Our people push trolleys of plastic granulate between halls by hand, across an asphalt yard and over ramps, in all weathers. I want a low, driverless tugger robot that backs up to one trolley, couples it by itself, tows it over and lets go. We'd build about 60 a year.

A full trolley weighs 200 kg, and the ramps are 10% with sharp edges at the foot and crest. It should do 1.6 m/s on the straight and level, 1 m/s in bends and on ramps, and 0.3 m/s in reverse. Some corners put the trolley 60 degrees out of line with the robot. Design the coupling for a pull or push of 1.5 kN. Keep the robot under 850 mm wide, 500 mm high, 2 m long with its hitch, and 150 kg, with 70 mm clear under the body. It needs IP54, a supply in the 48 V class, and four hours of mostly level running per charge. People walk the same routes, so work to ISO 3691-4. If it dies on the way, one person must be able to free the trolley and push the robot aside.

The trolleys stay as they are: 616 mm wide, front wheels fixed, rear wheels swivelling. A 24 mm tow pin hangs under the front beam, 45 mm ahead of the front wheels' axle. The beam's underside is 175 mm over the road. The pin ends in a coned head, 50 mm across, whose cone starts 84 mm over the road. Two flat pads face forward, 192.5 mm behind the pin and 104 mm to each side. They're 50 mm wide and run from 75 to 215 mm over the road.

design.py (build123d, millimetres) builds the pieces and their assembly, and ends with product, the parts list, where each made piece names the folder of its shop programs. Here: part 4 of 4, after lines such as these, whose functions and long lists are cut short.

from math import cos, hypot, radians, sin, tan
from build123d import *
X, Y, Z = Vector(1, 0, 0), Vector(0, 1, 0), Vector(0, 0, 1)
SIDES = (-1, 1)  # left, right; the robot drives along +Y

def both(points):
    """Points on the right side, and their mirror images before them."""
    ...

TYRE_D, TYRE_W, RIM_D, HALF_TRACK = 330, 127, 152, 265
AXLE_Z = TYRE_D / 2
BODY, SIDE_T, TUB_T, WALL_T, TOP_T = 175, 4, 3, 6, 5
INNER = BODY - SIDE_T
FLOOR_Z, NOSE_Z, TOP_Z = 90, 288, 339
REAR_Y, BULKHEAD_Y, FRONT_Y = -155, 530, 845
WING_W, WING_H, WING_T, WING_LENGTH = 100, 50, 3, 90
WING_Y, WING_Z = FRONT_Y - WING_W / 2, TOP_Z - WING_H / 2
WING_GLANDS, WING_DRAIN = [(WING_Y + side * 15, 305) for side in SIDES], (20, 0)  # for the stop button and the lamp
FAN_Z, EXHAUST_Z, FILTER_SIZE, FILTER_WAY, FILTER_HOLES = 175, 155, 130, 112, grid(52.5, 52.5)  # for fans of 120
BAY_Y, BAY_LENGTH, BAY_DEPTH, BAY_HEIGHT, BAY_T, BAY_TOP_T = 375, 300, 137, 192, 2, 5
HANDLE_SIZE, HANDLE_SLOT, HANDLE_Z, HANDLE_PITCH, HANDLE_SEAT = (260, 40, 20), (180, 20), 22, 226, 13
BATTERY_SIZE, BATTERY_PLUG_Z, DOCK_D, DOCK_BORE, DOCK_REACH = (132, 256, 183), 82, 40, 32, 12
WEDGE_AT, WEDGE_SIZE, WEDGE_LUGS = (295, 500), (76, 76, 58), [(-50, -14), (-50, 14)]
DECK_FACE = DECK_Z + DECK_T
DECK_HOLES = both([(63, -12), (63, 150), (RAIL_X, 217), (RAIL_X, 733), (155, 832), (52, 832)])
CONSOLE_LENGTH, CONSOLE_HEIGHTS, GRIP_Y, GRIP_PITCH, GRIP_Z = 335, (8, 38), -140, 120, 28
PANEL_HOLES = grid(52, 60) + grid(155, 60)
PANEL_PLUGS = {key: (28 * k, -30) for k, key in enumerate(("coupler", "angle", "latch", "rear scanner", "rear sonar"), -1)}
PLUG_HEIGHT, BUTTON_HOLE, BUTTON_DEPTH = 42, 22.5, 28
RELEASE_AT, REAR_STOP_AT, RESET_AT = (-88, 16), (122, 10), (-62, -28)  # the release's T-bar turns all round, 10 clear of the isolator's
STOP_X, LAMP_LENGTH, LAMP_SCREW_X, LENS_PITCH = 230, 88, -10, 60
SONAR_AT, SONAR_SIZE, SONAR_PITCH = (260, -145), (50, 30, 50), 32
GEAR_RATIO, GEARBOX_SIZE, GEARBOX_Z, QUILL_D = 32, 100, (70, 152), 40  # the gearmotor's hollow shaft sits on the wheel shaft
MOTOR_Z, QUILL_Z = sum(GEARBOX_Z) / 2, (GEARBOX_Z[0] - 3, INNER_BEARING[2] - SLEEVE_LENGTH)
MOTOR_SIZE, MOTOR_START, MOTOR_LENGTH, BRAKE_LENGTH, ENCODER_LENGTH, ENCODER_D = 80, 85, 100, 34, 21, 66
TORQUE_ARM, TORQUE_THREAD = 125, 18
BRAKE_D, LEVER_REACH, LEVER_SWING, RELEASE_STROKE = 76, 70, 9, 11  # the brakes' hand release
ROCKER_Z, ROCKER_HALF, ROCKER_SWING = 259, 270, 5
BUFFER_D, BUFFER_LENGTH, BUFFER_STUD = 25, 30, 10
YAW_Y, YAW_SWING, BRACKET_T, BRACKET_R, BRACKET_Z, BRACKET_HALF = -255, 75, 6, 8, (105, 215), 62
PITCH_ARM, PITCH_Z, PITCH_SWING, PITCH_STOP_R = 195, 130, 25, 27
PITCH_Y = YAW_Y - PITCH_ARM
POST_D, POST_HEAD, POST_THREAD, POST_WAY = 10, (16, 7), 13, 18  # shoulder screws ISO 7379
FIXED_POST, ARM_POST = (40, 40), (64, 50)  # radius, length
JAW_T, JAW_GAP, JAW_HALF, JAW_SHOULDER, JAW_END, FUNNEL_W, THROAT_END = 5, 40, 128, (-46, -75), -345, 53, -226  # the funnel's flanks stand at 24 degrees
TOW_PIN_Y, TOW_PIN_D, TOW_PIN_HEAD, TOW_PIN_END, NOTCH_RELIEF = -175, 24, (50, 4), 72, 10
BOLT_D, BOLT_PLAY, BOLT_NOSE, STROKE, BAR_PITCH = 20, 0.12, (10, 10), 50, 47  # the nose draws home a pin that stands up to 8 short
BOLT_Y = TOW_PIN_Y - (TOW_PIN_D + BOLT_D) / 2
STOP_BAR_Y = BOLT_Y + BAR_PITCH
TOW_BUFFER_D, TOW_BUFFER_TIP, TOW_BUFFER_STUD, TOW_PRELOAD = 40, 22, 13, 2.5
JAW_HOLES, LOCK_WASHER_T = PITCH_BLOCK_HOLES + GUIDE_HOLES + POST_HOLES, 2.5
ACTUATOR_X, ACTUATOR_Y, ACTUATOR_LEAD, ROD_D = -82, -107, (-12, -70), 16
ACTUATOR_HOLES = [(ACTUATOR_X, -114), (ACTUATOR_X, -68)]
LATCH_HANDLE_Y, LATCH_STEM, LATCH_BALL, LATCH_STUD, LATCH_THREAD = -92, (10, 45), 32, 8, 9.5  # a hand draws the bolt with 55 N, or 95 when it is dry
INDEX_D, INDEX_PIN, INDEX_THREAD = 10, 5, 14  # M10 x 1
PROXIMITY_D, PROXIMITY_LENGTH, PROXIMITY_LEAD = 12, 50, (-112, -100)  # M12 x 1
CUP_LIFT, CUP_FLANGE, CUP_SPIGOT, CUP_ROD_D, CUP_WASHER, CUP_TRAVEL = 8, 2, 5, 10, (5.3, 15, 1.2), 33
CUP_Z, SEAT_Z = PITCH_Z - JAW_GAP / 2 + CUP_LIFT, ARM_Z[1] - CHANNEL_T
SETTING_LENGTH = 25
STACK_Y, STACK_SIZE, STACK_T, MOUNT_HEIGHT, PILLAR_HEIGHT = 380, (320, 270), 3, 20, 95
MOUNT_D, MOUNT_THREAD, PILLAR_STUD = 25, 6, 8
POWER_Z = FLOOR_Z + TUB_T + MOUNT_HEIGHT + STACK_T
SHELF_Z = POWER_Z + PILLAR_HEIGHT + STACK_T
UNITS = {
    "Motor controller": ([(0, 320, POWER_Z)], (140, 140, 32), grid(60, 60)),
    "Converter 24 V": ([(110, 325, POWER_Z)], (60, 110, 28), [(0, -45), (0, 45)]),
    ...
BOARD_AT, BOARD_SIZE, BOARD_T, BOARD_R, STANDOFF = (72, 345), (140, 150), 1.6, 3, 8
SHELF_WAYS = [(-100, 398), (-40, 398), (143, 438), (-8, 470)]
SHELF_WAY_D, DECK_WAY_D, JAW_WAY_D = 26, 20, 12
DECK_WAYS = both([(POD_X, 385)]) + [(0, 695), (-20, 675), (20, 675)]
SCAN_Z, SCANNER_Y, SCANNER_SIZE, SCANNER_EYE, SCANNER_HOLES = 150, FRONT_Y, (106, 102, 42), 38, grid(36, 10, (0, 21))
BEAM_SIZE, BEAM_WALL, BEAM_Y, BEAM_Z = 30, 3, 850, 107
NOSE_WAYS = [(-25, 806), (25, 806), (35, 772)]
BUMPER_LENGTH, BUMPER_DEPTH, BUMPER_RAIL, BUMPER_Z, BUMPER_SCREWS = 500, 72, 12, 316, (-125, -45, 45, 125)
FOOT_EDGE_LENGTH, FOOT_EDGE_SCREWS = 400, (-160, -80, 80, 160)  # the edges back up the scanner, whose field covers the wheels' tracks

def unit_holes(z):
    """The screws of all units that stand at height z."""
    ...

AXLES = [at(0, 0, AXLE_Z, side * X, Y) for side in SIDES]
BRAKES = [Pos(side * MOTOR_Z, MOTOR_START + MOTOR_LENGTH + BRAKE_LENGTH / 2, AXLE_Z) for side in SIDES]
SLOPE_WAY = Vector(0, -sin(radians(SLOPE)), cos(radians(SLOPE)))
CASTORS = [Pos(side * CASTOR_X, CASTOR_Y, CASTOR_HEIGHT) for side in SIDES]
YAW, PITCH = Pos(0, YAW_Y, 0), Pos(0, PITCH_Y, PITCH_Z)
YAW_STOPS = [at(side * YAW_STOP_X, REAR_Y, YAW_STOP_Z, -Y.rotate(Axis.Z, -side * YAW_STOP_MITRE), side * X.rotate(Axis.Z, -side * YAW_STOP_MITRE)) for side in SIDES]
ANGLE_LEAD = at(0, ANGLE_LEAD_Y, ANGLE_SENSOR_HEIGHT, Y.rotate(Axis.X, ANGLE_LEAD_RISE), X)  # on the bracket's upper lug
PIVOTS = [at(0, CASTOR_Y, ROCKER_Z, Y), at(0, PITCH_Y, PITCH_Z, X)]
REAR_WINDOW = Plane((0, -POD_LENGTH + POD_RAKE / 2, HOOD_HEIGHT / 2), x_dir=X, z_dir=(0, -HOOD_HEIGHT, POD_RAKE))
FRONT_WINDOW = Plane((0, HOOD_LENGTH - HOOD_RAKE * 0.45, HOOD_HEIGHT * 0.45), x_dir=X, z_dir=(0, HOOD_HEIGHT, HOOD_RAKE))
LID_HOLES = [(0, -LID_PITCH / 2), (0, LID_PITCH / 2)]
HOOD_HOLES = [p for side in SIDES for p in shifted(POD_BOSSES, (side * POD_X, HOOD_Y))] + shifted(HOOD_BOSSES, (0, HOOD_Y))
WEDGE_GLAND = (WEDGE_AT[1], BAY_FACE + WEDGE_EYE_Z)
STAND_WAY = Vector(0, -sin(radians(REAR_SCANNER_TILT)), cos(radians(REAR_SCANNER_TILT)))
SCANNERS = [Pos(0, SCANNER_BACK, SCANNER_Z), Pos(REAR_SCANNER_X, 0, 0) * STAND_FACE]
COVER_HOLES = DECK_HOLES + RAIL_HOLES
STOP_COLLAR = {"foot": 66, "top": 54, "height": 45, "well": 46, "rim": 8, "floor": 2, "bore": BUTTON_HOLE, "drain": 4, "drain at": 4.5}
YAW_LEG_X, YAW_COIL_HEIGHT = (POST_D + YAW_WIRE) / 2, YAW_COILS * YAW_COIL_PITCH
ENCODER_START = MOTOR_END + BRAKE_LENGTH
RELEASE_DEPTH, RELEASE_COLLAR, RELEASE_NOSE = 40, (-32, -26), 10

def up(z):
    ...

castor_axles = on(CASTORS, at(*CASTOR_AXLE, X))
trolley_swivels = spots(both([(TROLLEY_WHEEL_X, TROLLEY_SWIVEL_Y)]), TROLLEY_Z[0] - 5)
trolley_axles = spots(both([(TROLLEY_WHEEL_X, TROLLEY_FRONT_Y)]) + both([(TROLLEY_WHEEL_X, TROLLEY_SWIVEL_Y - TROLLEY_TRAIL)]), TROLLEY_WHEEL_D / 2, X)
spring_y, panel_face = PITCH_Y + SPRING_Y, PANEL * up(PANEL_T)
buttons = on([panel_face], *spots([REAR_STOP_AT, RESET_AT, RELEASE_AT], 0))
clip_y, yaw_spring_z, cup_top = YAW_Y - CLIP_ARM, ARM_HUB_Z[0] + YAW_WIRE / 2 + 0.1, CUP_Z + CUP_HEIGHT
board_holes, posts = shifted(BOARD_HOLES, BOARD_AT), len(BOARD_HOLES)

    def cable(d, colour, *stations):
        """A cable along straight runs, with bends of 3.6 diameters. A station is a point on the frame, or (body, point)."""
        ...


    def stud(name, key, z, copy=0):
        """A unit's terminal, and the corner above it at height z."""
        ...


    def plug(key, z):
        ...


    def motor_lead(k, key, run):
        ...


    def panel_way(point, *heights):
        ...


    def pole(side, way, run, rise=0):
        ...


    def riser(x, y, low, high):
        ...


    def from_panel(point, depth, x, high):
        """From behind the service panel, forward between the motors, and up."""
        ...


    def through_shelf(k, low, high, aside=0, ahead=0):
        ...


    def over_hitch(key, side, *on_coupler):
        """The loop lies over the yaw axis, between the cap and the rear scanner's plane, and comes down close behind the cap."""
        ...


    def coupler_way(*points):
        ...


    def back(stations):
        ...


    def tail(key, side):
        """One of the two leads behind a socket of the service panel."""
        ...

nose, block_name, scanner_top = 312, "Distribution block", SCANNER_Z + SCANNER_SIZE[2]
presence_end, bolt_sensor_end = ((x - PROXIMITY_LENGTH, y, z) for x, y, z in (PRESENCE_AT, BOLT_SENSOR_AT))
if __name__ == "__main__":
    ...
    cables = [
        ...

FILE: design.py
        cable(3, "grey", *stud("Contactor", "coil", 186), *through_shelf(3, 186, 286, -5, 3), *back(stud("Safety relay", "coil 1", 286))),
        cable(3, "yellow", *stud("Contactor", "mirror", 181), *through_shelf(3, 181, 281, -4, -4), *back(stud("Safety relay", "mirror 1", 281))),
        cable(3, "grey", *stud("Contactor", "coil", 181, 1), *through_shelf(3, 181, 294, 4, -4), *back(stud("Safety relay", "coil 2", 294))),
        cable(3, "yellow", *stud("Contactor", "mirror", 186, 1), *through_shelf(3, 186, 290, 5, 3), *back(stud("Safety relay", "mirror 2", 290))),
        cable(3, "grey", (SHELF_WAYS[3][0], BULKHEAD_Y, FAN_Z), *through_shelf(3, FAN_Z, 302, 0, 6), *back(plug("fan", 302))),
        cable(4, "violet", *stud("Computer", "board", 296), *back(plug("computer", 296))),
        cable(5, "blue", *stud("Computer", "router", 290), *back(stud("Router", "computer", 290))),
        cable(5, "grey", *plug("relay", 292), *back(stud("Safety relay", "supply", 292))),
        cable(5, "yellow", *riser(*NOSE_WAYS[1], scanner_top, nose), *back(stud("Safety relay", "scanner", nose))),
        cable(5, "blue", *riser(*NOSE_WAYS[0], scanner_top, nose), *back(stud("Router", "scanner", nose))),
        cable(4, "yellow", (85, FRONT_Y, BUMPER_Z), (85, 760, BUMPER_Z), *back(stud("Safety relay", "bumper", nose))),
        cable(5, "yellow", (NOSE_WAYS[2][0], BEAM_Y + BEAM_SIZE, BEAM_Z), *riser(*NOSE_WAYS[2], BEAM_Z, 326), *back(stud("Safety relay", "foot edge", 326))),
        cable(3, "grey", (*UNITS["Sounder"][0][0][:2], NOSE_Z + TUB_T + 20), (*UNITS["Sounder"][0][0][:2], 328), *back(plug("sounder", 328))),
        cable(4, "black", (0, 723, DECK_FACE + 28), *riser(*DECK_WAYS[2], DECK_FACE + 28, 322), *back(stud("Computer", "depth", 322))),
        cable(4, "black", (-40, 675, DECK_FACE + 14), *riser(*DECK_WAYS[3], DECK_FACE + 14, 330), *back(stud("Computer", "antenna", 330))),
        cable(4, "black", (40, 675, DECK_FACE + 14), *riser(*DECK_WAYS[4], DECK_FACE + 14, 330), *back(stud("Router", "antenna", 304))),
        cable(4, "black", *from_panel(tail("coupler", 1), 8, -10, 298), *back(plug("coupler", 298))),
        cable(4, "black", *from_panel(tail("angle", 1), 8, 2, 292), *back(plug("angle", 292))),
        cable(3, "yellow", *from_panel(tail("coupler", -1), 8, -14, 320), *back(stud("Safety relay", "coupler", 320))),
        cable(3, "yellow", *from_panel(tail("angle", -1), 8, -4, 324), *back(stud("Safety relay", "angle", 324))),
        cable(5, "black", *from_panel(PANEL_PLUGS["latch"], 8, 8, 286), *back(plug("latch", 286))),
        cable(5, "yellow", *from_panel(PANEL_PLUGS["rear scanner"], 8, 18, 312), *back(stud("Safety relay", "rear scanner", 312))),
        cable(4, "black", *from_panel(PANEL_PLUGS["rear sonar"], 8, 26, 304), *back(plug("rear sonar", 304))),
        cable(4, "yellow", *from_panel(RESET_AT, BUTTON_DEPTH, -42, 330), *back(stud("Safety relay", "reset", 298))),
        cable(4, "yellow", *from_panel(REAR_STOP_AT, BUTTON_DEPTH, 34, 316), *back(stud("Safety relay", "rear stop", 308))),
        cable(3, "yellow", *from_panel((RELEASE_AT[0], RELEASE_AT[1] - 9.5), RELEASE_DEPTH, -18, 314), *back(stud("Safety relay", "release", 300))),
        cable(5, "black", *over_hitch("latch", 1, (*ACTUATOR_LEAD, 80), (*ACTUATOR_LEAD, 18))),
        cable(4, "black", *panel_way(PANEL_PLUGS["angle"], PLUG_HEIGHT, 62), *[(YAW * up(BRACKET_Z[1]) * ANGLE_LEAD * up(run)).position for run in (75, 0)]),
        cable(4, "black", *over_hitch("coupler", -1, (*PROXIMITY_LEAD, 85), (*PROXIMITY_LEAD, presence_end[2]), (PROXIMITY_LEAD[0], *presence_end[1:]), presence_end)),
        cable(3, "black", *coupler_way(bolt_sensor_end, (-100, *bolt_sensor_end[1:]), (-100, *presence_end[1:]), presence_end)),  # to the T plug that both sensors share
        cable(5, "yellow", *panel_way(PANEL_PLUGS["rear scanner"], PLUG_HEIGHT, 72), *[(SCANNERS[1] * Pos(-SCANNER_SIZE[0] / 2 - run, 25, 21)).position for run in (28, 0)]),
        cable(4, "black", *panel_way(PANEL_PLUGS["rear sonar"], PLUG_HEIGHT, 62), *[(x, SONAR_AT[1], TOP_Z - SONAR_SIZE[2] / 2) for x in (190, SONAR_AT[0] - SONAR_SIZE[0] / 2)]),
    ]
    for k, (side, hand, way) in enumerate(zip(SIDES, ("left", "right"), DECK_WAYS)):
        nipple, bend = panel_way((RELEASE_AT[0] + side * 3.5, RELEASE_AT[1]), RELEASE_COLLAR[0], -76)
        lever = (BRAKES[k] * Pos(0, -4, LEVER_REACH)).position
        cables += [
            cable(9, "orange", *motor_lead(k, "power", 37), *back(stud("Motor controller", f"{hand} motor", 196))),
            cable(6, "green", *motor_lead(k, "encoder", 25), *back(stud("Motor controller", f"{hand} encoder", 182))),
            cable(4, "yellow", *riser(side * MOTOR_Z, ENCODER_START + ENCODER_LENGTH / 2, AXLE_Z + ENCODER_D / 2, 326), *back(stud("Safety relay", f"{hand} encoder", 326))),
            cable(5, "black", ("release", nipple), bend, (lever.X, 90, lever.Z), (f"{hand} brake lever", lever)),  # Bowden cable
            cable(3, "violet", *pole(side, 0, 25, 11), *back(stud("Motor controller", f"{hand} pack", 183))),
            cable(4, "yellow", *riser(side * STOP_X, WING_Y, TOP_Z + STOP_COLLAR["floor"] - BUTTON_DEPTH, 293), (side * 198, *WING_GLANDS[0]), (side * 132, *WING_GLANDS[0]), (side * 65, 700, nose + 6),
                  *back(stud("Safety relay", f"{hand} stop", nose + 6))),
            cable(4, "grey", (side * (BODY + WING_LENGTH + LAMP_LENGTH), WING_Y, WING_Z + 4), (side * 310, WING_Y, WING_Z + 4), (side * 265, *WING_GLANDS[1]),
                  (side * 118, *WING_GLANDS[1]), (side * 60, 640, nose - 8), *back(plug(f"{hand} lamp", nose - 8))),
            cable(4, "black", (side * (WEDGE_AT[0] + WEDGE_SIZE[0] / 2 - 24), *WEDGE_GLAND), (side * 145, *WEDGE_GLAND), *back(plug(f"{hand} sonar", 298))),
            cable(4, "black", (way[0], 360, DECK_FACE + 30), *riser(*way, DECK_FACE + 30, 318), *back(stud("Computer", f"{hand} camera", 308))),
        ]

    def of(name, *numbers):
        return [f"{name}-{n}" for n in numbers]

    def run(name, first, last):
        return of(name, *range(first, last + 1))

    def sided(k, **counts):
        """The copies on the left (0) or right (1) of pieces that each side has so many of."""
        return [copy for name, n in counts.items() for copy in run(name.replace("_", " "), k * n + 1, (k + 1) * n)]

    def made(material, finish, *names):
        return {name: {"folder": name.lower().replace(" ", "_"), "material": material, "finish": finish} for name in names}

    def bought(label, finish, grams, *threads, **more):
        return {"bought": label, "finish": finish, "grams": grams, **({"threads": sum(threads, [])} if threads else {}), **more}

    def standard(label, *names):
        return {name: {"bought": label, **({"finish": "stainless steel"} if label.startswith(("ISO", "TAPPING")) else {})} for name in names}

    PITCHES = {3: 0.5, 4: 0.7, 5: 0.8, 6: 1, 8: 1.25}

    def thread(d, starts, along, length, male=False, pitch=None):
        return [{"male": male, "d": d, "pitch": pitch or PITCHES.get(d, 1.5), "from": list(Vector(p)), "to": list(Vector(p) + along * length)} for p in starts]

    def electric(name, label, finish, grams):
        return {name: bought(label, finish, grams, thread(4, UNITS[name][2], Z, 9))}

    def put(copies, way, travel):
        return {"put": copies, "from": list(way), "travel": travel}

    def through_top(copies, way, travel):
        """Down through the frame's wide opening, back along the tub, and then to its place."""
        return {"put": copies, "path": [list(way * travel), [0, BAY_Y, 0], [0, 0, 300]]}

    DARK, PALE, ORIGIN = "#232427 paint", "#e9e9e6 paint", [(0, 0, 0)]
    GEARMOTOR = "brushless motor 48 V 500 W 3000 rpm with bevel-planetary gearbox 32:1, hollow shaft 25, torque arm, spring brake 24 V 1.2 N m with release lever, and safety encoder 1024 lines with two outputs"
    WHEEL, CASTOR, TROLLEY = "wheel 13 x 5.00-6, smooth tyre on a steel rim", "swivel castor 200 x 50, rubber tyre, sealed races", "castor trolley with granulate bin"
    ACTUATOR, SCANNER, BUMPER = "linear actuator 24 V 48 W, 500 N, stroke 50, self-locking, with end switch signal, IP66", "outdoor safety laser scanner 24 V 4 W, 270 degrees, with 32 switched fields", "rubber safety edge 500 x 60 on its aluminium rail"
    FOOT_EDGE, RELEASE = "rubber safety edge 400 x 60 on its aluminium rail", "T-handle without lock for two Bowden cables, M22 x 1.5, with contact, IP65"
    pieces = {
        **made("mild steel S235", DARK, "Floor", "Rear wall", "Side plate", "Nose pan", "Top plate", "Rocker hanger", "Scanner cage", "Foot beam", "Fuse tray", "Wing", "Bay sleeve", "Bay top", "Bay bar",
               "Exhaust well", "Well lid", "Rocker", "Scanner stand"),
        **made("mild steel S235", "zinc steel", "Hitch bracket", "Hitch arm", "Arm floor", "Arm hub", "Upper jaw", "Lower jaw"),
        **made("steel C45", "zinc steel", "Wheel shaft"),
        **made("stainless steel 303", "stainless steel", "Shaft sleeve", "End washer", "Pivot pin", "Yaw pin", "Latch bolt", "Stop bar", "Spring cup"),
        **made("aluminium 6061-T6", "aluminium", "Seal cap", "Hub cap", "Pitch block", "Bolt guide", "Bolt catch", "Latch yoke", "Buffer post", "Bracket spacer", "Yaw stop",
               "Battery handle", "Stop collar"),
        **made("aluminium 6061-T6", "black anodised aluminium", "Bearing housing", "Wheel hub"),
        **made("aluminium 6063-T6", "black anodised aluminium", "Rail"),
        **made("aluminium 5052-H32", "aluminium", "Power plate", "Shelf", "Long strip", "Short strip", "Fuse lid"),
        **made("aluminium 5052-H32", PALE, "Deck", "Service panel"),
        **made("aluminium 5052-H32", DARK, "Battery door"),
        **made("PA12", PALE, "Hood", "Console"),
        **made("ASA", PALE, "Camera pod", "Lamp housing"),
        **made("PA12", "#b8b0a6 paint", "Sensor wedge"),
        **made("PA12", "black plastic", "Sensor cap", "Latch guard"),
        **made("acrylic", "dark grey clear", "Rear pane", "Front pane"),
        **made("foam", "black foam", "Deck gasket", "Lid gasket", "Panel gasket"),
        **made("acetal (POM)", "black plastic", "Spring seat"),
        **made("stainless steel 304", "stainless steel", "Pitch spring"),
        **made("stainless spring steel 301", "stainless steel", "Yaw spring"),
        **made("FR4", "green", "Board"),
        **standard("ISO4762 M3x6", "Board screw"), **standard("ISO4762 M4x12", "Angle sensor screw"), **standard("ISO4762 M4x16", "Seal cap screw"), **standard("ISO4762 M4x30", "Tray screw"),
        **standard("ISO4762 M5x10", "Bumper screw"), **standard("ISO4762 M5x30", "Sensor cap screw"), **standard("ISO4762 M5x25", "Rail screw"), **standard("ISO4762 M5x40", "Foot edge screw"),
        **standard("ISO4762 M6x10", "Clip screw"), **standard("ISO4762 M6x12", "Stand screw"), **standard("ISO4762 M6x16", "Actuator screw", "Yaw stop screw"), **standard("ISO4762 M6x25", "Handle screw"),
        **standard("ISO4762 M6x40", "Deck handle screw"), **standard("ISO4762 M6x55", "Jaw screw"), **standard("ISO4762 M8x10", "Pitch stop screw"), **standard("ISO4762 M8x16", "Wheel screw"),
        **standard("ISO4762 M8x25", "Hub screw"), **standard("ISO4035 M8", "Setting nut"),
        **standard("ISO7380 M4x10", "Power unit screw", "Shelf unit screw", "Sounder screw", "Camera screw", "Filter screw", "Resistor screw"), **standard("ISO7380 M5x8", "Door screw"),
        **standard("ISO7380 M5x10", "Sonar screw", "Strip screw", "Deck screw"), **standard("ISO7380 M5x12", "Panel screw", "Scanner screw", "Lid screw", "Cup screw"),
        **standard("ISO7380 M5x16", "Wedge screw", "Seat screw"), **standard("ISO7380 M6x8", "Mount screw"), **standard("ISO7380 M6x10", "Stack screw"), **standard("ISO7380 M8x16", "End screw"),
        **standard("TAPPING 4.2x13", "Hood screw", "Lamp housing screw"), **standard("TAPPING 4.2x16", "Lamp screw", "Guard screw"),
        **standard("ISO4017 M8x25", "Flange bolt"), **standard("ISO7040 M8", "Flange nut"), **standard("ISO4017 M10x20", "Torque arm bolt"), **standard("ISO4017 M10x25", "Bolt"),
        **standard("ISO4017 M10x55", "Bracket bolt"), **standard("ISO7040 M10", "Nut"),
        **standard("BEARING 6005", "Floating bearing inner ring", "Floating bearing outer ring"), **standard("BEARING 6205", "Fixed bearing inner ring", "Fixed bearing outer ring"),
        **standard("GLAND M12", "Gland"), **standard("MAGNET 6x3", "Magnet"),
        "Shaft seal": bought("radial shaft seal 32 x 47 x 7, NBR", "black rubber", 11, material="rubber NBR"),
        **{f"{part} key": bought("parallel key DIN 6885 A 8 x 7 x 45", "steel", 19) for part in ("Hub", "Gearbox")},
        "Bush": bought("flanged polymer bush 20 x 23 x 7", "dark grey plastic", 2, material="acetal (POM)"),
        "Guide bush": bought("polymer sleeve bush 20 x 23 x 30", "dark grey plastic", 4, material="acetal (POM)"),
        "Thrust washer": bought("polymer thrust washer 30 x 62 x 1.5", "dark grey plastic", 5, material="acetal (POM)"),
        **{name: bought(f"shoulder screw ISO 7379 10 x {length}, M8, with thread lock", "stainless steel", grams, thread(8, ORIGIN, -Z, POST_THREAD, True))
           for name, (_, length), grams in (("Bracket post", FIXED_POST, 40), ("Arm post", ARM_POST, 46))},
        "Setting screw": bought("ball-point set screw M8 x 25, hardened", "stainless steel", 8, thread(8, [(0, 0, -SETTING_LENGTH)], Z, SETTING_LENGTH - 4, True)),
        "Cup washer": bought("large washer ISO 7093 5.3 x 15 x 1.2", "stainless steel", 1.5),
        "Index plunger": bought("index plunger M10 x 1, pin 5, with knob, rest position and thread lock", "stainless steel", 28, thread(INDEX_D, ORIGIN, Z, 24, True, 1)),
        "Latch handle": bought("ball handle 32 on a stem 10 x 45, M6 x 8, with thread lock", "black plastic", 50, thread(6, ORIGIN, -Z, LATCH_STUD, True)),
        "Tow buffer": bought("parabolic rubber buffer 40 x 30 with M8 stud, 50 N at 2.5 mm, 120 N at 4.5, 1200 N at 14", "black rubber", 55, thread(8, ORIGIN, -Z, TOW_BUFFER_STUD, True), material="rubber NR"),
        "Buffer": bought("rubber buffer 25 x 30 with M6 stud", "black rubber", 24, thread(6, ORIGIN, -Z, BUFFER_STUD, True), material="rubber NR"),
        "Vent": bought("breather plug M12 x 1.5", "stainless steel", 12, thread(12, ORIGIN, -Z, 8, True)),
        "Drain plug": bought("drain plug M12 x 1.5, slotted, IP66", "stainless steel", 12, thread(12, ORIGIN, -Z, 8, True)),
        "Tube plug": bought("ribbed plug for square tube 30 x 30 x 3", "black plastic", 5, material="HDPE"),
        "Fan": bought("filter fan 24 V 7 W, 120 x 120, 110 m3/h, IP55", "grey plastic", 380, thread(4, FILTER_HOLES, Z, 9)),
        "Exhaust filter": bought("exhaust filter 120 x 120, IP55", "grey plastic", 110, thread(4, FILTER_HOLES, Z, 9)),
        "Rubber mount": bought("anti-vibration mount 25 x 20, M6 x 6 deep at both ends", "black rubber", 24, thread(6, ORIGIN, Z, MOUNT_THREAD), thread(6, [(0, 0, MOUNT_HEIGHT)], -Z, MOUNT_THREAD)),
        "Pillar": bought("hexagon spacer M6 x 95", "zinc steel", 63, thread(6, ORIGIN, -Z, PILLAR_STUD, True), thread(6, [(0, 0, PILLAR_HEIGHT)], -Z, 14)),
        "Standoff": bought("hexagon spacer M3 x 8", "brass", 1, thread(3, ORIGIN, Z, STANDOFF)),
        "Stop button nut": bought("panel nut M22 x 1.5", "black plastic", 3, thread(22, ORIGIN, Z, 6)),
        "Panel seal": bought("flat seal 32 x 46 x 2, EPDM", "black rubber", 2, material="rubber EPDM"),
        "Panel nut": bought("panel nut M32 x 1.5", "black plastic", 5, thread(32, ORIGIN, Z, 6)),
        **{f"{place} grommet": bought(f"push-in grommet for a hole of {d}", "black rubber", grams, material="rubber EPDM") for place, d, grams in (("Jaw", JAW_WAY_D, 0.7), ("Cage", JAW_WAY_D, 0.7), ("Shelf", SHELF_WAY_D, 1.5))},
        **{f"{place} grommet": bought(f"membrane grommet IP67 for a hole of {DECK_WAY_D}, cable 3 to 7", "black rubber", 1.2, material="rubber EPDM") for place in ("Deck", "Nose")},
        "Panel plug": bought("bulkhead socket M12 x 1.5 with its keyed plug, 4 A, IP67", "black plastic", 30, thread(12, ORIGIN, -Z, 8, True)),

        "Battery dock": bought("blind-mate power socket 80 V 75 A with CAN pins, M40 x 1.5, with flange seal, IP67", "black plastic", 45, thread(DOCK_D, ORIGIN, -Z, DOCK_REACH, True)),
        "Dock nut": bought("panel nut M40 x 1.5", "black plastic", 6, thread(DOCK_D, ORIGIN, Z, 6)),
        "Cable clip": bought("twin cable clamp for 2 x 6", "black plastic", 8),
        "Deck handle": bought("bow handle 120, M6", "black plastic", 45, thread(6, both([(GRIP_PITCH / 2, 0)]), Z, 13)),
        "Tyre": bought(WHEEL, "black rubber", 2600, material="rubber NR"),
        "Rim": bought(WHEEL, DARK, 1500, material="steel"),
        "Gearbox": bought(GEARMOTOR, "aluminium", 2400, thread(10, [(TORQUE_ARM, 0, INNER)], -Z, TORQUE_THREAD)),
        "Gearbox output": bought(GEARMOTOR, "steel", 1000),
        "Motor": bought(GEARMOTOR, "black paint", 1600),
        "Motor rotor": bought(GEARMOTOR, "steel", 700),
        "Brake": bought(GEARMOTOR, "zinc steel", 550),
        "Brake lever": bought(GEARMOTOR, "zinc steel", 60),
        "Encoder": bought(GEARMOTOR, "black plastic", 120),
        "Castor plate": bought(CASTOR, "zinc steel", 700),
        "Castor fork": bought(CASTOR, "zinc steel", 900),
        "Castor wheel": bought(CASTOR, "dark grey plastic", 450),
        "Castor tyre": bought(CASTOR, "black rubber", 650),
        "Actuator": bought(ACTUATOR, "dark grey plastic", 750, thread(6, [(*p, -JAW_GAP / 2) for p in ACTUATOR_HOLES], Z, 14)),
        "Actuator rod": bought(ACTUATOR, "stainless steel", 130),
        "Battery": bought("LiFePO4 battery pack 25.6 V 40 Ah with BMS protection, thermistor, isolated CAN and recessed grips, for two in series, IP65", "dark grey plastic", 9500, thread(6, [(BAY_DEPTH, side * HANDLE_PITCH / 2, HANDLE_Z) for side in SIDES], -X, 12)),
        **electric("Motor controller", "two-channel brushless motor controller 80 V 2 x 30 A, CAN, with quick-stop input, safe torque off, and precharge from its key lead", "black anodised aluminium", 650),
        **electric("Converter 24 V", "DC/DC converter 36-75 V to 24 V 10 A", "aluminium", 330),
        **electric("Converter 12 V", "DC/DC converter 36-75 V to 12 V 8 A", "aluminium", 300),
        **electric("Contactor", "DC contactor 100 A, coil 24 V, with mirror contact", "black plastic", 210),
        **electric("Charge relay", "two-pole DC relay 80 V 30 A, coil 24 V", "black plastic", 150),
        **electric("Brake chopper", "brake chopper 60 V 15 A", "black anodised aluminium", 160),
        **electric("Brake resistor", "brake resistor 4.7 ohm 400 W in an aluminium case, with thermal cut-out", "aluminium", 700),
        "Fuse holder": bought("fuse holder with fuse 60 A 80 V", "red plastic", 85),
        "Distribution block": bought("two-pole fused distribution block 80 V 100 A", "grey plastic", 160),
        **electric("Computer", "fanless computer 12 V 25 W with CAN, GNSS and inertial unit", "dark grey paint", 1000),
        **electric("Router", "LTE and WLAN router 12 V 5 W", "blue paint", 200),
        **electric("Safety relay", "configurable two-channel safety controller 24 V with speed monitor for two encoders, analogue inputs, manual reset, contactor monitoring, instant and delayed outputs, and a potential-free break contact", "yellow plastic", 450),
        **electric("Rear camera", "wide-angle camera 5 V 1 W", "black plastic", 60),
        **electric("Depth camera", "stereo depth camera 5 V 3 W", "aluminium", 190),
        **electric("Antenna", "GNSS antenna", "black plastic", 90),
        **electric("Radio antenna", "LTE and WLAN antenna with twin coaxial lead", "black plastic", 90),
        **electric("Sounder", "sounder 24 V 1 W", "black plastic", 40),
        "Scanner": bought(SCANNER, "yellow paint", 560, thread(5, [(x, 0, z) for x, z in SCANNER_HOLES], Y, 10)),
        "Scanner window": bought(SCANNER, "black plastic", 110),
        "Bumper rail": bought(BUMPER, "aluminium", 220, thread(5, [(x, 0, 0) for x in BUMPER_SCREWS], Y, BUMPER_RAIL)),
        "Bumper": bought(BUMPER, "black rubber", 450),
        "Foot edge rail": bought(FOOT_EDGE, "aluminium", 175, thread(5, [(x, 0, 0) for x in FOOT_EDGE_SCREWS], Y, BUMPER_RAIL)),
        "Foot edge": bought(FOOT_EDGE, "black rubber", 360),
        "Stop button": bought("one-piece emergency stop button 22 mm with lead and plug, two NC contacts, 28 deep, for panels of 1 to 6, IP67", "#8e1b16 plastic", 60, thread(22, ORIGIN, -Z, 22, True)),
        "Reset button": bought("push button 22 mm with lead and plug, IP67", "blue plastic", 25, thread(22, ORIGIN, -Z, 22, True)),
        "Release housing": bought(RELEASE, "stainless steel", 70, thread(22, ORIGIN, -Z, 22, True)),
        "Release slider": bought(RELEASE, "stainless steel", 8),
        "Release handle": bought(RELEASE, "black plastic", 37),
        "Lamp": bought("LED side lamp 24 V 2 W, amber", "#d8b680 plastic", 45),
        "Side sonar": bought("push-in ultrasonic sensor 24 V", "black plastic", 20),
        "Rear sonar": bought("ultrasonic sensor 24 V in a square case", "aluminium", 130, thread(5, both([(SONAR_PITCH / 2, 0)]), -Z, 10)),
        "Angle sensor": bought("contactless absolute angle sensor 5 V, two channels, IP67", "black plastic", 35),
        **{name: bought(f"inductive sensor M12 x 1, 24 V, {kind}, IP67", "stainless steel", 25, thread(PROXIMITY_D, ORIGIN, Z, PROXIMITY_LENGTH, True, 1))
           for name, kind in (("Presence sensor", "quasi-flush, range 8"), ("Bolt sensor", "flush, range 3"))},
        "Sensor nut": bought("lock nut M12 x 1", "stainless steel", 4, thread(PROXIMITY_D, ORIGIN, Z, 4, pitch=1)),
        "Cross pin": bought("spring pin ISO 8752 6 x 45", "stainless steel", 6),
        "Yoke pin": bought("spring pin ISO 8752 6 x 35", "stainless steel", 4),
        "Jaw washer": bought("wedge-lock washer pair 6.5 x 13.5 x 2.5", "stainless steel", 2),
        "Gasket spacer": bought("distance ring 5.3 x 10 x 2", "stainless steel", 0.9),
        "Isolator": bought("battery isolator switch 100 A", "#8e1b16 plastic", 120, thread(32, ORIGIN, -Z, 20, True)),
        "Charge socket": bought("charge socket 80 V 20 A with pilot contact, auxiliary 24 V pins and cap", "black plastic", 60, thread(32, ORIGIN, -Z, 20, True)),
    }
    trolley = {
        "Trolley base": ("zinc steel", 16000), "Trolley handle": ("zinc steel", 2200), "Bin": ("#9b9b99 paint", 16000), "Sight glass": ("#202024 plastic", 250), "Bin lid": ("#a9a9a7 paint", 2000),
        "Bin latch": ("zinc steel", 100), "Pouch": ("#d9960a plastic", 60), "Papers": ("#d5d3d0 plastic", 20), "Trolley fork": ("zinc steel", 900), "Trolley swivel": ("zinc steel", 1200),
        "Trolley wheel": ("#b9a184 plastic", 250), "Trolley tyre": ("#5c4526 rubber", 200),
    }
    pieces.update({name: bought(TROLLEY, finish, grams) for name, (finish, grams) in trolley.items()})

    jaw_screws, jaw_washers = run("Jaw screw", 1, len(JAW_HOLES)), run("Jaw washer", 1, len(JAW_HOLES))
    shelf_grommets, deck_grommets, nose_grommets = (run(f"{place} grommet", 1, len(ways)) for place, ways in (("Shelf", SHELF_WAYS), ("Deck", DECK_WAYS), ("Nose", NOSE_WAYS)))
    bodies = {
        "frame": ["Floor-1"],
        "rocker": ["Rocker-1", *of("Bush", 1, 2), *of("Castor plate", 1, 2), *run("Bolt", 1, 8), *run("Nut", 1, 8)],
        "arm": ["Hitch arm-1", "Arm floor-1", "Arm hub-1", "Arm post-1", "Yaw spring-1", "Yaw pin-1", "Magnet-1", "Cross pin-1", "Cable clip-1", "Clip screw-1", "Spring seat-1", *of("Seat screw", 1, 2),
                "Pivot pin-2", "End washer-4", "End screw-4"],
        "cup": ["Spring cup-1", "Cup washer-1", "Cup screw-1", "Pitch spring-1"],
        "coupler": ["Upper jaw-1", "Lower jaw-1", "Pitch block-1", *of("Bush", 3, 4), *of("Pitch stop screw", 1, 2), "Bolt guide-1", "Bolt catch-1", *run("Guide bush", 1, 3), *jaw_screws, *jaw_washers,
                    *of("Actuator screw", 1, 2), "Setting screw-1", "Setting nut-1", "Actuator-1", *of("Buffer post", 1, 2), *of("Tow buffer", 1, 2), "Presence sensor-1", "Bolt sensor-1",
                    *of("Sensor nut", 1, 2), *of("Jaw grommet", 1, 2), "Latch guard-1", *run("Guard screw", 1, 3)],
        "latch": ["Actuator rod-1", "Latch bolt-1", "Stop bar-1", "Latch yoke-1", *of("Yoke pin", 1, 2), "Index plunger-1", "Latch handle-1"],
        "release": ["Release slider-1", "Release handle-1"],
        "trolley": ["Trolley base-1", "Trolley handle-1", "Bin-1", "Sight glass-1", "Bin lid-1", "Bin latch-1", "Pouch-1", "Papers-1", *of("Trolley fork", 1, 2)],
    }

    def hinge(name, base, place, axis, **more):
        return {"name": name, "type": "hinge", "on": base, "moves": name, "at": list(place.position), "axis": list(axis), **more}

    joints = [
        hinge("rocker", "frame", PIVOTS[0], Y, range=[-ROCKER_SWING, ROCKER_SWING]),
        {**hinge("yaw", "frame", YAW * up(PITCH_Z), Z, range=[-YAW_SWING, YAW_SWING]), "moves": "arm"},
        {**hinge("pitch", "arm", PITCH, X, range=[-PITCH_SWING, PITCH_SWING]), "moves": "coupler"},
        {"name": "cup", "type": "slide", "on": "arm", "moves": "cup", "at": [0, spring_y, cup_top], "axis": list(Z), "range": [0, CUP_TRAVEL]},
        {"name": "release", "type": "slide", "on": "frame", "moves": "release", "at": list(buttons[2].position), "axis": list(SLOPE_WAY), "range": [0, RELEASE_STROKE], "holds_by": ["Release handle-1", "Release housing-1"]},  # only at rest, where the brakes' springs seat the handle on its housing
        {"name": "latch", "type": "slide", "on": "coupler", "moves": "latch", "at": [0, PITCH_Y + BOLT_Y, PITCH_Z], "axis": list(X), "range": [0, STROKE]},
        {"name": "uncouple", "type": "slide", "on": "coupler", "moves": "trolley", "at": [0, PITCH_Y + TOW_PIN_Y, PITCH_Z], "axis": list(-Y), "range": [0, 250], "after": {"latch": STROKE}, "comes_out": True},
    ]
    # The tub's seams are welded tight. Screws that pass its walls or the deck go in with thread sealant, which also locks them;
    # bearing housings, pods and hood are bedded in non-setting sealant, and only their screws hold them
    joins = [[a, b, "weld"] for a in of("Side plate", 1, 2) for b in ("Floor-1", "Rear wall-1", "Nose pan-1", "Top plate-1")] + [
        ["Floor-1", "Rear wall-1", "weld"], ["Floor-1", "Nose pan-1", "weld"], ["Nose pan-1", "Top plate-1", "weld"], ["Rear wall-1", "Top plate-1", "weld"], ["Rocker hanger-1", "Nose pan-1", "weld"],  # MIG fillets
        ["Exhaust well-1", "Floor-1", "weld"], ["Exhaust well-1", "Rear wall-1", "weld"], ["Well lid-1", "Exhaust well-1", "weld"], ["Well lid-1", "Rear wall-1", "weld"],
        ["Arm hub-1", "Hitch arm-1", "weld"], ["Arm hub-1", "Arm floor-1", "weld"], ["Arm floor-1", "Hitch arm-1", "weld"], ["Scanner cage-1", "Nose pan-1", "weld"], ["Foot beam-1", "Scanner cage-1", "weld"],
        # Spring pins, bushes, tube plugs and shaft seals are sold oversize, and are drawn as they sit; the grommets snap in behind a lip
        ["Cross pin-1", "Arm hub-1", "press"], *[[yoke_pin, "Latch yoke-1", "press"] for yoke_pin in of("Yoke pin", 1, 2)],
        *[[f"Guide bush-{n + 1}", seat, "press"] for n, seat in enumerate(["Bolt guide-1"] * 2 + ["Bolt catch-1"])],
        *[[f"Bush-{n + 1}", seat, "press"] for n, seat in enumerate(["Rocker-1"] * 2 + ["Pitch block-1"] * 2 + ["Hitch bracket-1"] * 2)],
        *[[grommet, wall, "press"] for grommets, wall in ((of("Jaw grommet", 1, 2), "Upper jaw-1"), (shelf_grommets, "Shelf-1"), (deck_grommets, "Deck-1"), (nose_grommets, "Nose pan-1"),
                                                          (["Cage grommet-1"], "Scanner cage-1"), (["Cage grommet-2"], "Foot beam-1")) for grommet in grommets],
        *[[cap, "Foot beam-1", "press"] for cap in of("Tube plug", 1, 2)], ["Magnet-1", "Yaw pin-1", "glue"], ["Front pane-1", "Hood-1", "glue"],
    ]
    couples, drives, wheels = [], [], []
    spacers = run("Gasket spacer", 1, len(PANEL_HOLES + 2 * LID_HOLES + COVER_HOLES))
    order = [
        {"put": ["Floor-1"]}, put(["Exhaust well-1"], Z, 30), put(["Well lid-1"], Z, 30), put(["Rear wall-1"], -Y, 30), put(["Side plate-1"], -X, 30), put(["Side plate-2"], X, 30),
        put(["Nose pan-1"], Z, 80), put(["Rocker hanger-1"], -Z, 30), put(["Scanner cage-1"], -Z, 30), put(["Foot beam-1"], Y, 30), put(of("Fuse tray", 1, 2), Z, 100),
    ]
    for k, (side, hand) in enumerate(zip(SIDES, ("left", "right"))):
        n, out, plate_name = k + 1, side * X, f"Side plate-{k + 1}"
        bodies[f"{hand} wheel"] = sided(k, Wheel_shaft=1, Floating_bearing_inner_ring=1, Fixed_bearing_inner_ring=1, Shaft_sleeve=2, Hub_key=1, Wheel_hub=1, Hub_cap=1, Hub_screw=1, Rim=1, Tyre=1,
                                        Wheel_screw=3, Gearbox_output=1, Gearbox_key=1, End_washer=1, End_screw=1)
        bodies[f"{hand} brake lever"] = sided(k, Brake_lever=1)
        bodies[f"{hand} rotor"] = sided(k, Motor_rotor=1)
        bodies[f"{hand} swivel"] = sided(k, Castor_fork=1)
        bodies[f"{hand} castor"] = sided(k, Castor_wheel=1, Castor_tyre=1)
        bodies[f"trolley {hand} swivel"] = sided(k, Trolley_swivel=1)
        bodies[f"trolley {hand} front"] = sided(k, Trolley_wheel=1, Trolley_tyre=1)
        bodies[f"trolley {hand} rear"] = sided(k + 2, Trolley_wheel=1, Trolley_tyre=1)
        joints += [
            hinge(f"{hand} wheel", "frame", AXLES[k] * up(HALF_TRACK), X), hinge(f"{hand} rotor", "frame", AXLES[k] * Pos(MOTOR_START, 0, MOTOR_Z), Y),
            hinge(f"{hand} brake lever", "frame", BRAKES[k], X, range=[0, LEVER_SWING]),
            hinge(f"{hand} swivel", "rocker", CASTORS[k] * up(-12), Z), hinge(f"{hand} castor", f"{hand} swivel", castor_axles[k], X),
            hinge(f"trolley {hand} swivel", "trolley", trolley_swivels[k], Z), hinge(f"trolley {hand} front", "trolley", trolley_axles[k], X), hinge(f"trolley {hand} rear", f"trolley {hand} swivel", trolley_axles[k + 2], X),
        ]
        couples += [
            {"follows": f"{hand} rotor", "drive": f"{hand} wheel", "ratio": side * GEAR_RATIO, "between": [f"Motor rotor-{n}", f"Gearbox output-{n}"], "unit": True},
            {"follows": f"{hand} brake lever", "drive": "release", "ratio": LEVER_SWING / RELEASE_STROKE, "cable": True},
        ]
        # The brakes hold 2 x 38 N m, or 465 N at the tyres: more than the 330 N of the loaded train on 10%, and less than the 640 N that the tyres pass
        drives.append({"joint": f"{hand} wheel", "by": [f"Motor-{n}", f"Motor rotor-{n}"], "rated": 45, "peak": 90, "speed": 3000 * 6 / GEAR_RATIO, "brake": True})  # 1.59 N m x 32 x 0.89
        wheels += [[f"{hand} wheel", f"Tyre-{n}"], [f"{hand} castor", f"Castor tyre-{n}"], [f"trolley {hand} front", f"Trolley tyre-{n}"], [f"trolley {hand} rear", f"Trolley tyre-{n + 2}"]]
        joins += [
            [f"Wing-{n}", plate_name, "weld"], [f"Fuse tray-{n}", plate_name, "weld"], [f"Bay sleeve-{n}", plate_name, "weld"], [f"Bay top-{n}", plate_name, "weld"], [f"Bay top-{n}", f"Bay sleeve-{n}", "weld"],
            *[[bar, f"Bay sleeve-{n}", "weld"] for bar in sided(k, Bay_bar=2)],
            [f"Floating bearing inner ring-{n}", f"Wheel shaft-{n}", "press"], [f"Fixed bearing inner ring-{n}", f"Wheel shaft-{n}", "press"],
            [f"Shaft seal-{n}", f"Seal cap-{n}", "press"],
            [f"Side sonar-{n}", f"Sensor wedge-{n}", "glue"], [f"Rear pane-{n}", f"Camera pod-{n}", "glue"],
        ]
        order += [put([f"Wing-{n}"], out, 30), put([f"Bay sleeve-{n}"], out, 30), put(sided(k, Bay_bar=2), out, 30), put([f"Bay top-{n}"], out, 150)]
    order.append(put(["Top plate-1"], Z, 30))

    order += [
        {"group": "bracket", "steps": [{"put": ["Hitch bracket-1"]}, put(["Bush-5"], Z, 15), put(["Bush-6"], -Z, 15), put(["Thrust washer-1"], Z, 15)]},
        put(["Bracket spacer-1"], -Y, 30), put(["@bracket"], -Y, 30), put(run("Bracket bolt", 1, 4), -Y, 130), {"put": run("Nut", 9, 12), "path": [[0, 20, 0], [0, 0, -120]]},
        put(of("Yaw stop", 1, 2), -Y, 20), through_top(run("Yaw stop screw", 1, 4), Y, 25), *[put([f"Buffer-{k + 3}"], Plane(stop).z_dir, 45) for k, stop in enumerate(YAW_STOPS)],
        put(of("Buffer", 1, 2), -Z, 50), put(of("Drain plug", 1, 2), -Z, 20), {"put": ["Exhaust filter-1"], "path": [[0, -5, 0], [0, 0, -140]]}, through_top(run("Filter screw", 5, 8), Y, 20),
        put(["Fan-1"], Y, 20), {"put": run("Filter screw", 1, 4), "path": [[0, -30, 0], [0, 0, 300]]},
        put(nose_grommets, Z, 70), put(of("Cage grommet", 1, 2), -Y, 15), put(["Tube plug-1"], -X, 20), put(["Tube plug-2"], X, 20),
    ]
    for k, side in enumerate(SIDES):
        n, out = k + 1, side * X
        order += [
            put(sided(k, Vent=2) + sided(k, Gland=1), out, 20), put([f"Battery dock-{n}"], out, 170),
            {"put": [f"Dock nut-{n}"], "path": [list(-out * 15), [0, 0, 300]]}, {"put": sided(k + 1, Gland=2), "path": [list(-out * 15), [0, 0, 80]]},
            {"group": f"axle {n}", "steps": [
                {"put": [f"Wheel shaft-{n}"]}, put(sided(k, Floating_bearing_inner_ring=1, Floating_bearing_outer_ring=1), -out, 130), put(sided(k, Fixed_bearing_inner_ring=1, Fixed_bearing_outer_ring=1), out, 100),
                put([f"Bearing housing-{n}"], -out, 180), put([f"Seal cap-{n}"], out, 90), put(sided(k, Seal_cap_screw=4), out, 30), put([f"Shaft seal-{n}"], out, 90),
                put([f"Shaft sleeve-{2 * n}"], out, 90), put([f"Shaft sleeve-{2 * n - 1}"], -out, 120), put([f"Gearbox key-{n}"], Y, 20), put([f"Hub key-{n}"], Y, 20)]},
            put([f"@axle {n}"], out, 130), put(sided(k, Flange_bolt=4), out, 40), through_top(sided(k, Flange_nut=4), -out, 25),
        ]
    for k, side in enumerate(SIDES):
        n, out = k + 1, side * X
        order += [
            {"put": sided(k, Gearbox=1, Gearbox_output=1, Motor=1, Motor_rotor=1, Brake=1, Brake_lever=1, Encoder=1), "path": [list(-out * 95), [0, 282, 0], [0, 0, 300]]},
            through_top([f"End washer-{n}"], -out, 20), through_top([f"End screw-{n}"], -out, 30), put([f"Torque arm bolt-{n}"], out, 30),
            put([f"Wheel hub-{n}"], out, 70), put([f"Hub cap-{n}"], out, 20), put([f"Hub screw-{n}"], out, 40), put(sided(k, Rim=1, Tyre=1), out, 150), put(sided(k, Wheel_screw=3), out, 80),
        ]
    order += [
        {"put": ["Brake resistor-1"], "path": [[0, 0, 2], [0, 250, 0], [0, 0, 300]]}, put(run("Resistor screw", 1, 4), -Z, 20),
        put(["Fuse holder-1", "Distribution block-1"], Z, 100), put(run("Tray screw", 1, 4), Z, 100),
        {"group": "rocker", "steps": [
            {"put": ["Rocker-1"]}, put(["Bush-1"], Y, 15), put(["Bush-2"], -Y, 15), *[put(sided(k, Castor_plate=1, Castor_fork=1, Castor_wheel=1, Castor_tyre=1), -Z, 30) for k in (0, 1)],
            put(run("Bolt", 1, 8), -Z, 30), put(run("Nut", 1, 8), Z, 40)]},
        put(["@rocker"], -Z, 70), put(["Pivot pin-1"], Y, 260), put(["End washer-3"], -Y, 20), put(["End screw-3"], -Y, 30),
        {"group": "guide", "steps": [{"put": ["Bolt guide-1"]}, put(of("Guide bush", 1, 2), X, 35)]},
        {"group": "catch", "steps": [{"put": ["Bolt catch-1"]}, put(["Guide bush-3"], -X, 35), put(["Presence sensor-1", "Bolt sensor-1"], -X, 50), put(of("Sensor nut", 1, 2), -X, 45)]},
        {"group": "shackle", "steps": [{"put": ["Latch yoke-1"]}, put(["Latch bolt-1", "Stop bar-1"], -X, 30), put(of("Yoke pin", 1, 2), Z, 40)]},
        {"group": "upper jaw", "steps": [{"put": ["Upper jaw-1"]}, put(["Latch guard-1"], -Z, 20), put(run("Guard screw", 1, 3) + of("Jaw grommet", 1, 2), Z, 25)]},
        {"group": "coupler", "steps": [
            {"put": ["Lower jaw-1"]}, put(["Actuator-1", "Actuator rod-1"], Z, 20), put(of("Actuator screw", 1, 2), -Z, 30), put(["@guide"], Z, 50), put(["@catch"], Z, 50),
            put(of("Buffer post", 1, 2), Z, 50), put(["@shackle"], X, 230), put(["@upper jaw"], Z, 50), put(["Index plunger-1"], Y, 40), put(["Latch handle-1"], Z, 25), put(["Pitch block-1"], Y, 110),
            put(jaw_washers, -Z, 20), put(jaw_screws, -Z, 70), put(["Bush-3"], X, 15), put(["Bush-4"], -X, 15), put(of("Tow buffer", 1, 2), -Y, 20), put(["Setting screw-1"], -Z, 30), put(["Setting nut-1"], -Z, 20)]},
        {"group": "cartridge", "steps": [{"put": ["Spring seat-1"]}, put(["Pitch spring-1"], -Z, 45), put(["Spring cup-1"], -Z, 55), put(["Cup washer-1"], Z, 40), put(["Cup screw-1"], Z, 50)]},
        {"group": "hitch", "steps": [
            {"put": ["Hitch arm-1"]}, put(["Arm floor-1"], -Z, 70), put(["Arm hub-1"], Z, 100), put(["Yaw spring-1"], -Z, 60), put(["Arm post-1"], -Z, 75),
            put(["@cartridge"], -Z, 100), put([*of("Seat screw", 1, 2), "Cable clip-1"], Z, 25), put(["Clip screw-1"], Z, 30),
            put(["@coupler"], -Z, 90), put(["Pivot pin-2"], X, 140), put(["End washer-4"], -X, 20), put(["End screw-4"], -X, 30),
            put(["Pitch stop screw-1"], -X, 25), put(["Pitch stop screw-2"], X, 25)]},
        put(["@hitch"], -Y, 120), put(["Yaw pin-1"], -Z, 120), put(["Cross pin-1"], X, 60), put(["Bracket post-1"], Z, 130),
        put(["Magnet-1"], Z, 20), put(["Angle sensor-1"], Z, 20), put(of("Angle sensor screw", 1, 2), Z, 30),
        put(["Sensor cap-1"], Z, 40), put(of("Sensor cap screw", 1, 2), Z, 70),
        put(run("Rubber mount", 1, 4), Z, 260), put(run("Mount screw", 1, 4), -Z, 20),
        {"group": "power", "steps": [
            {"put": ["Power plate-1"]}, put(["Motor controller-1", "Converter 24 V-1", "Converter 12 V-1", *of("Contactor", 1, 2), "Charge relay-1", "Brake chopper-1"], Z, 20),
            put(run("Power unit screw", 1, len(unit_holes(POWER_Z))), -Z, 20)]},
        put(["@power"], Z, 260), put(run("Pillar", 1, 4), Z, 260),
        {"group": "shelf", "steps": [
            {"put": ["Shelf-1"]}, put(["Computer-1", "Router-1", "Safety relay-1", *run("Standoff", 1, posts), *shelf_grommets], Z, 20), put(run("Shelf unit screw", 1, len(unit_holes(SHELF_Z))) + run("Board screw", 1, posts), -Z, 20),
            put(["Board-1"], Z, 60), put(run("Board screw", posts + 1, 2 * posts), Z, 20)]},
        put(["@shelf"], Z, 150), put(run("Stack screw", 1, 4), Z, 150),
        put(["Sounder-1"], Z, 70), put(of("Sounder screw", 1, 2), -Z, 20), put(["Scanner-1", "Scanner window-1"], Y, 110), put(run("Scanner screw", 1, 4), -Y, 20),
        put(["Bumper rail-1", "Bumper-1"], Y, 20), put(run("Bumper screw", 1, 4), -Y, 40), put(["Foot edge rail-1", "Foot edge-1"], Y, 20), put(run("Foot edge screw", 1, 4), -Y, 50),
        {"group": "panel", "steps": [
            {"put": ["Service panel-1"]}, put(of("Panel seal", 1, 2), SLOPE_WAY, 20), put(["Isolator-1", "Charge socket-1", *run("Panel plug", 1, len(PANEL_PLUGS)), "Stop button-3", "Reset button-1"], SLOPE_WAY, 60),
            put(["Release housing-1", "Release slider-1", "Release handle-1"], SLOPE_WAY, 60), put(of("Panel nut", 1, 2) + run("Stop button nut", 3, 5), -SLOPE_WAY, 55)]},
        put(["Panel gasket-1"], SLOPE_WAY, 20), put(spacers[:len(PANEL_HOLES)], SLOPE_WAY, 20), put(["@panel"], SLOPE_WAY, 60), put(run("Panel screw", 1, len(PANEL_HOLES)), SLOPE_WAY, 25),
        {"group": "rear scanner", "steps": [
            {"put": ["Scanner stand-1"]}, put(["Scanner-2", "Scanner window-2"], X.cross(STAND_WAY), 20), put(run("Scanner screw", 5, 8), STAND_WAY.cross(X), 20)]},
        put(["@rear scanner"], -Y, 40), put(of("Stand screw", 1, 2), -Y, 20),
        put(of("Lid gasket", 1, 2) + of("Long strip", 1, 2) + run("Short strip", 1, 6) + of("Stop collar", 1, 2), Z, 20), put(spacers[len(PANEL_HOLES):-len(COVER_HOLES)], Z, 20),
        put(of("Fuse lid", 1, 2), Z, 20), put(of("Stop button", 1, 2), Z, 90),
        put(run("Lid screw", 1, 4) + run("Strip screw", 1, 16), Z, 20), put(["Rear sonar-1"], -Y, 40),
    ]
    for k, side in enumerate(SIDES):
        n, out = k + 1, side * X
        order += [
            {"put": [f"Stop button nut-{n}"], "path": [[0, 0, -26], list(out * 70)]}, put([f"Lamp housing-{n}"], out, 30), put(sided(k, Lamp_housing_screw=2), -Z, 25),
            put([f"Lamp-{n}"], out, 20), put(sided(k, Lamp_screw=2), out, 25), put([f"Sensor wedge-{n}"], Z, 20), put([f"Side sonar-{n}"], out, 35),
            {"group": f"battery {n}", "steps": [{"put": [f"Battery-{n}"]}, put([f"Battery door-{n}"], out, 20), put([f"Battery handle-{n}"], out, 20), put(sided(k, Handle_screw=2), out, 35)]},
            put([f"@battery {n}"], out, 170), put(sided(k, Door_screw=4), out, 20),
        ]
    order += [
        put(run("Wedge screw", 1, 4) + of("Sonar screw", 1, 2), Z, 70),
        {"group": "deck", "steps": [
            {"put": ["Deck-1"]}, put([*of("Rear camera", 1, 2), "Depth camera-1", "Antenna-1", "Radio antenna-1", *deck_grommets], Z, 20), put(run("Camera screw", 1, len(unit_holes(DECK_FACE))), -Z, 20),
            put(of("Camera pod", 1, 2), Z, 70), put(["Hood-1"], Z, 90), put(run("Hood screw", 1, len(HOOD_HOLES)), -Z, 25), put(of("Rear pane", 1, 2), REAR_WINDOW.z_dir, 20), put(["Front pane-1"], FRONT_WINDOW.z_dir, 20),
            put(["Console-1"], Z, 90), put(["Deck handle-1"], Z, 60), put(of("Deck handle screw", 1, 2), -Z, 50)]},
        put(["Deck gasket-1"], Z, 20), put(spacers[-len(COVER_HOLES):], Z, 20), put(["@deck"], Z, 90), put(of("Rail", 1, 2) + run("Deck screw", 1, len(DECK_HOLES)), Z, 90), put(run("Rail screw", 1, 6), Z, 70),
        {"put": [*bodies["trolley"], *of("Trolley swivel", 1, 2), *run("Trolley wheel", 1, 4), *run("Trolley tyre", 1, 4)], "from": list(-Y), "travel": 250,
         "aside": {copy: [STROKE, 0, 0] for copy in bodies["latch"]}},
    ]

    def towing(roll, seconds, uncouple=0, yaw=0):
        return {"move": {"roll": roll, "uncouple": uncouple, "yaw": yaw}, "seconds": seconds}

    product = {
        "name": "Outdoor tugger robot with its trolley",
        "yearly": 60,
        "pieces": pieces,
        "bodies": bodies,
        "joins": joins,
        "joints": joints,
        "stops": [
            {"joint": "rocker", "at": ROCKER_SWING, "between": ["Rocker-1", "Buffer-1"]}, {"joint": "rocker", "at": -ROCKER_SWING, "between": ["Rocker-1", "Buffer-2"]},
            {"joint": "yaw", "at": -YAW_SWING, "between": ["Hitch arm-1", "Buffer-3"]}, {"joint": "yaw", "at": YAW_SWING, "between": ["Hitch arm-1", "Buffer-4"]},
            *[{"joint": "pitch", "at": end, "between": ["Pitch stop screw-1", "Hitch arm-1"]} for end in (-PITCH_SWING, PITCH_SWING)],
            *[{"joint": "latch", "at": end, "between": ["Actuator rod-1", "Actuator-1"]} for end in (0, STROKE)],
            {"joint": "cup", "at": 0, "between": ["Cup washer-1", "Spring seat-1"]}, {"joint": "cup", "at": CUP_TRAVEL, "between": ["Spring cup-1", "Spring seat-1"]},
            {"joint": "release", "at": 0, "between": ["Release handle-1", "Release housing-1"]}, {"joint": "release", "at": RELEASE_STROKE, "between": ["Release slider-1", "Release housing-1"]},
        ],
        "couples": couples,
        "followers": [{"joint": "cup", "between": ["Spring cup-1", "Setting screw-1"], "toward": -1}],
        # The latch has no brake of its own: the actuator's screw locks itself
        "drives": drives + [{"joint": "latch", "by": ["Actuator-1", "Actuator rod-1"], "rated": 500, "peak": 500, "speed": 10, "brake": True}],
        "rolls": {"along": list(Y), "wheels": wheels},
        "springs": [
            {"copy": "Pitch spring-1", "from": ["cup", [0, spring_y, CUP_Z + CUP_FLANGE]], "to": ["arm", [0, spring_y, SEAT_Z - CUP_FLANGE]]},
            {"copy": "Yaw spring-1", "from": ["frame", [-YAW_LEG_X, YAW_Y - FIXED_POST[0], yaw_spring_z]], "to": ["arm", [YAW_LEG_X, YAW_Y - ARM_POST[0], yaw_spring_z + YAW_COIL_HEIGHT]], "window": True},
        ],
        "cables": cables,
        "order": order,
        "show": [
            {"move": {"latch": STROKE}, "seconds": 0.6}, towing(220, 0.7, uncouple=220), towing(0, 0.8), {"move": {"latch": 0}, "seconds": 0.6},
            towing(700, 1.3), towing(1300, 1.2, yaw=30), towing(1900, 1.2),
        ],
        "spec": {
            "grams": 120000 + 43000,
            "volts": 48, "watts": 1000, "ip": 54,
            "loads": [  # the design pull and push at the hitch, and a wheel's peak torque
                {"on": "Latch bolt-1", "newtons": 1500, "way": list(-Y), "at": [0, PITCH_Y + BOLT_Y, PITCH_Z]},
                {"on": "Stop bar-1", "newtons": 1500, "way": list(Y), "at": [0, PITCH_Y + STOP_BAR_Y, PITCH_Z]},
                {"joint": "left wheel", "newton_metres": 90},
            ],
        },
    }
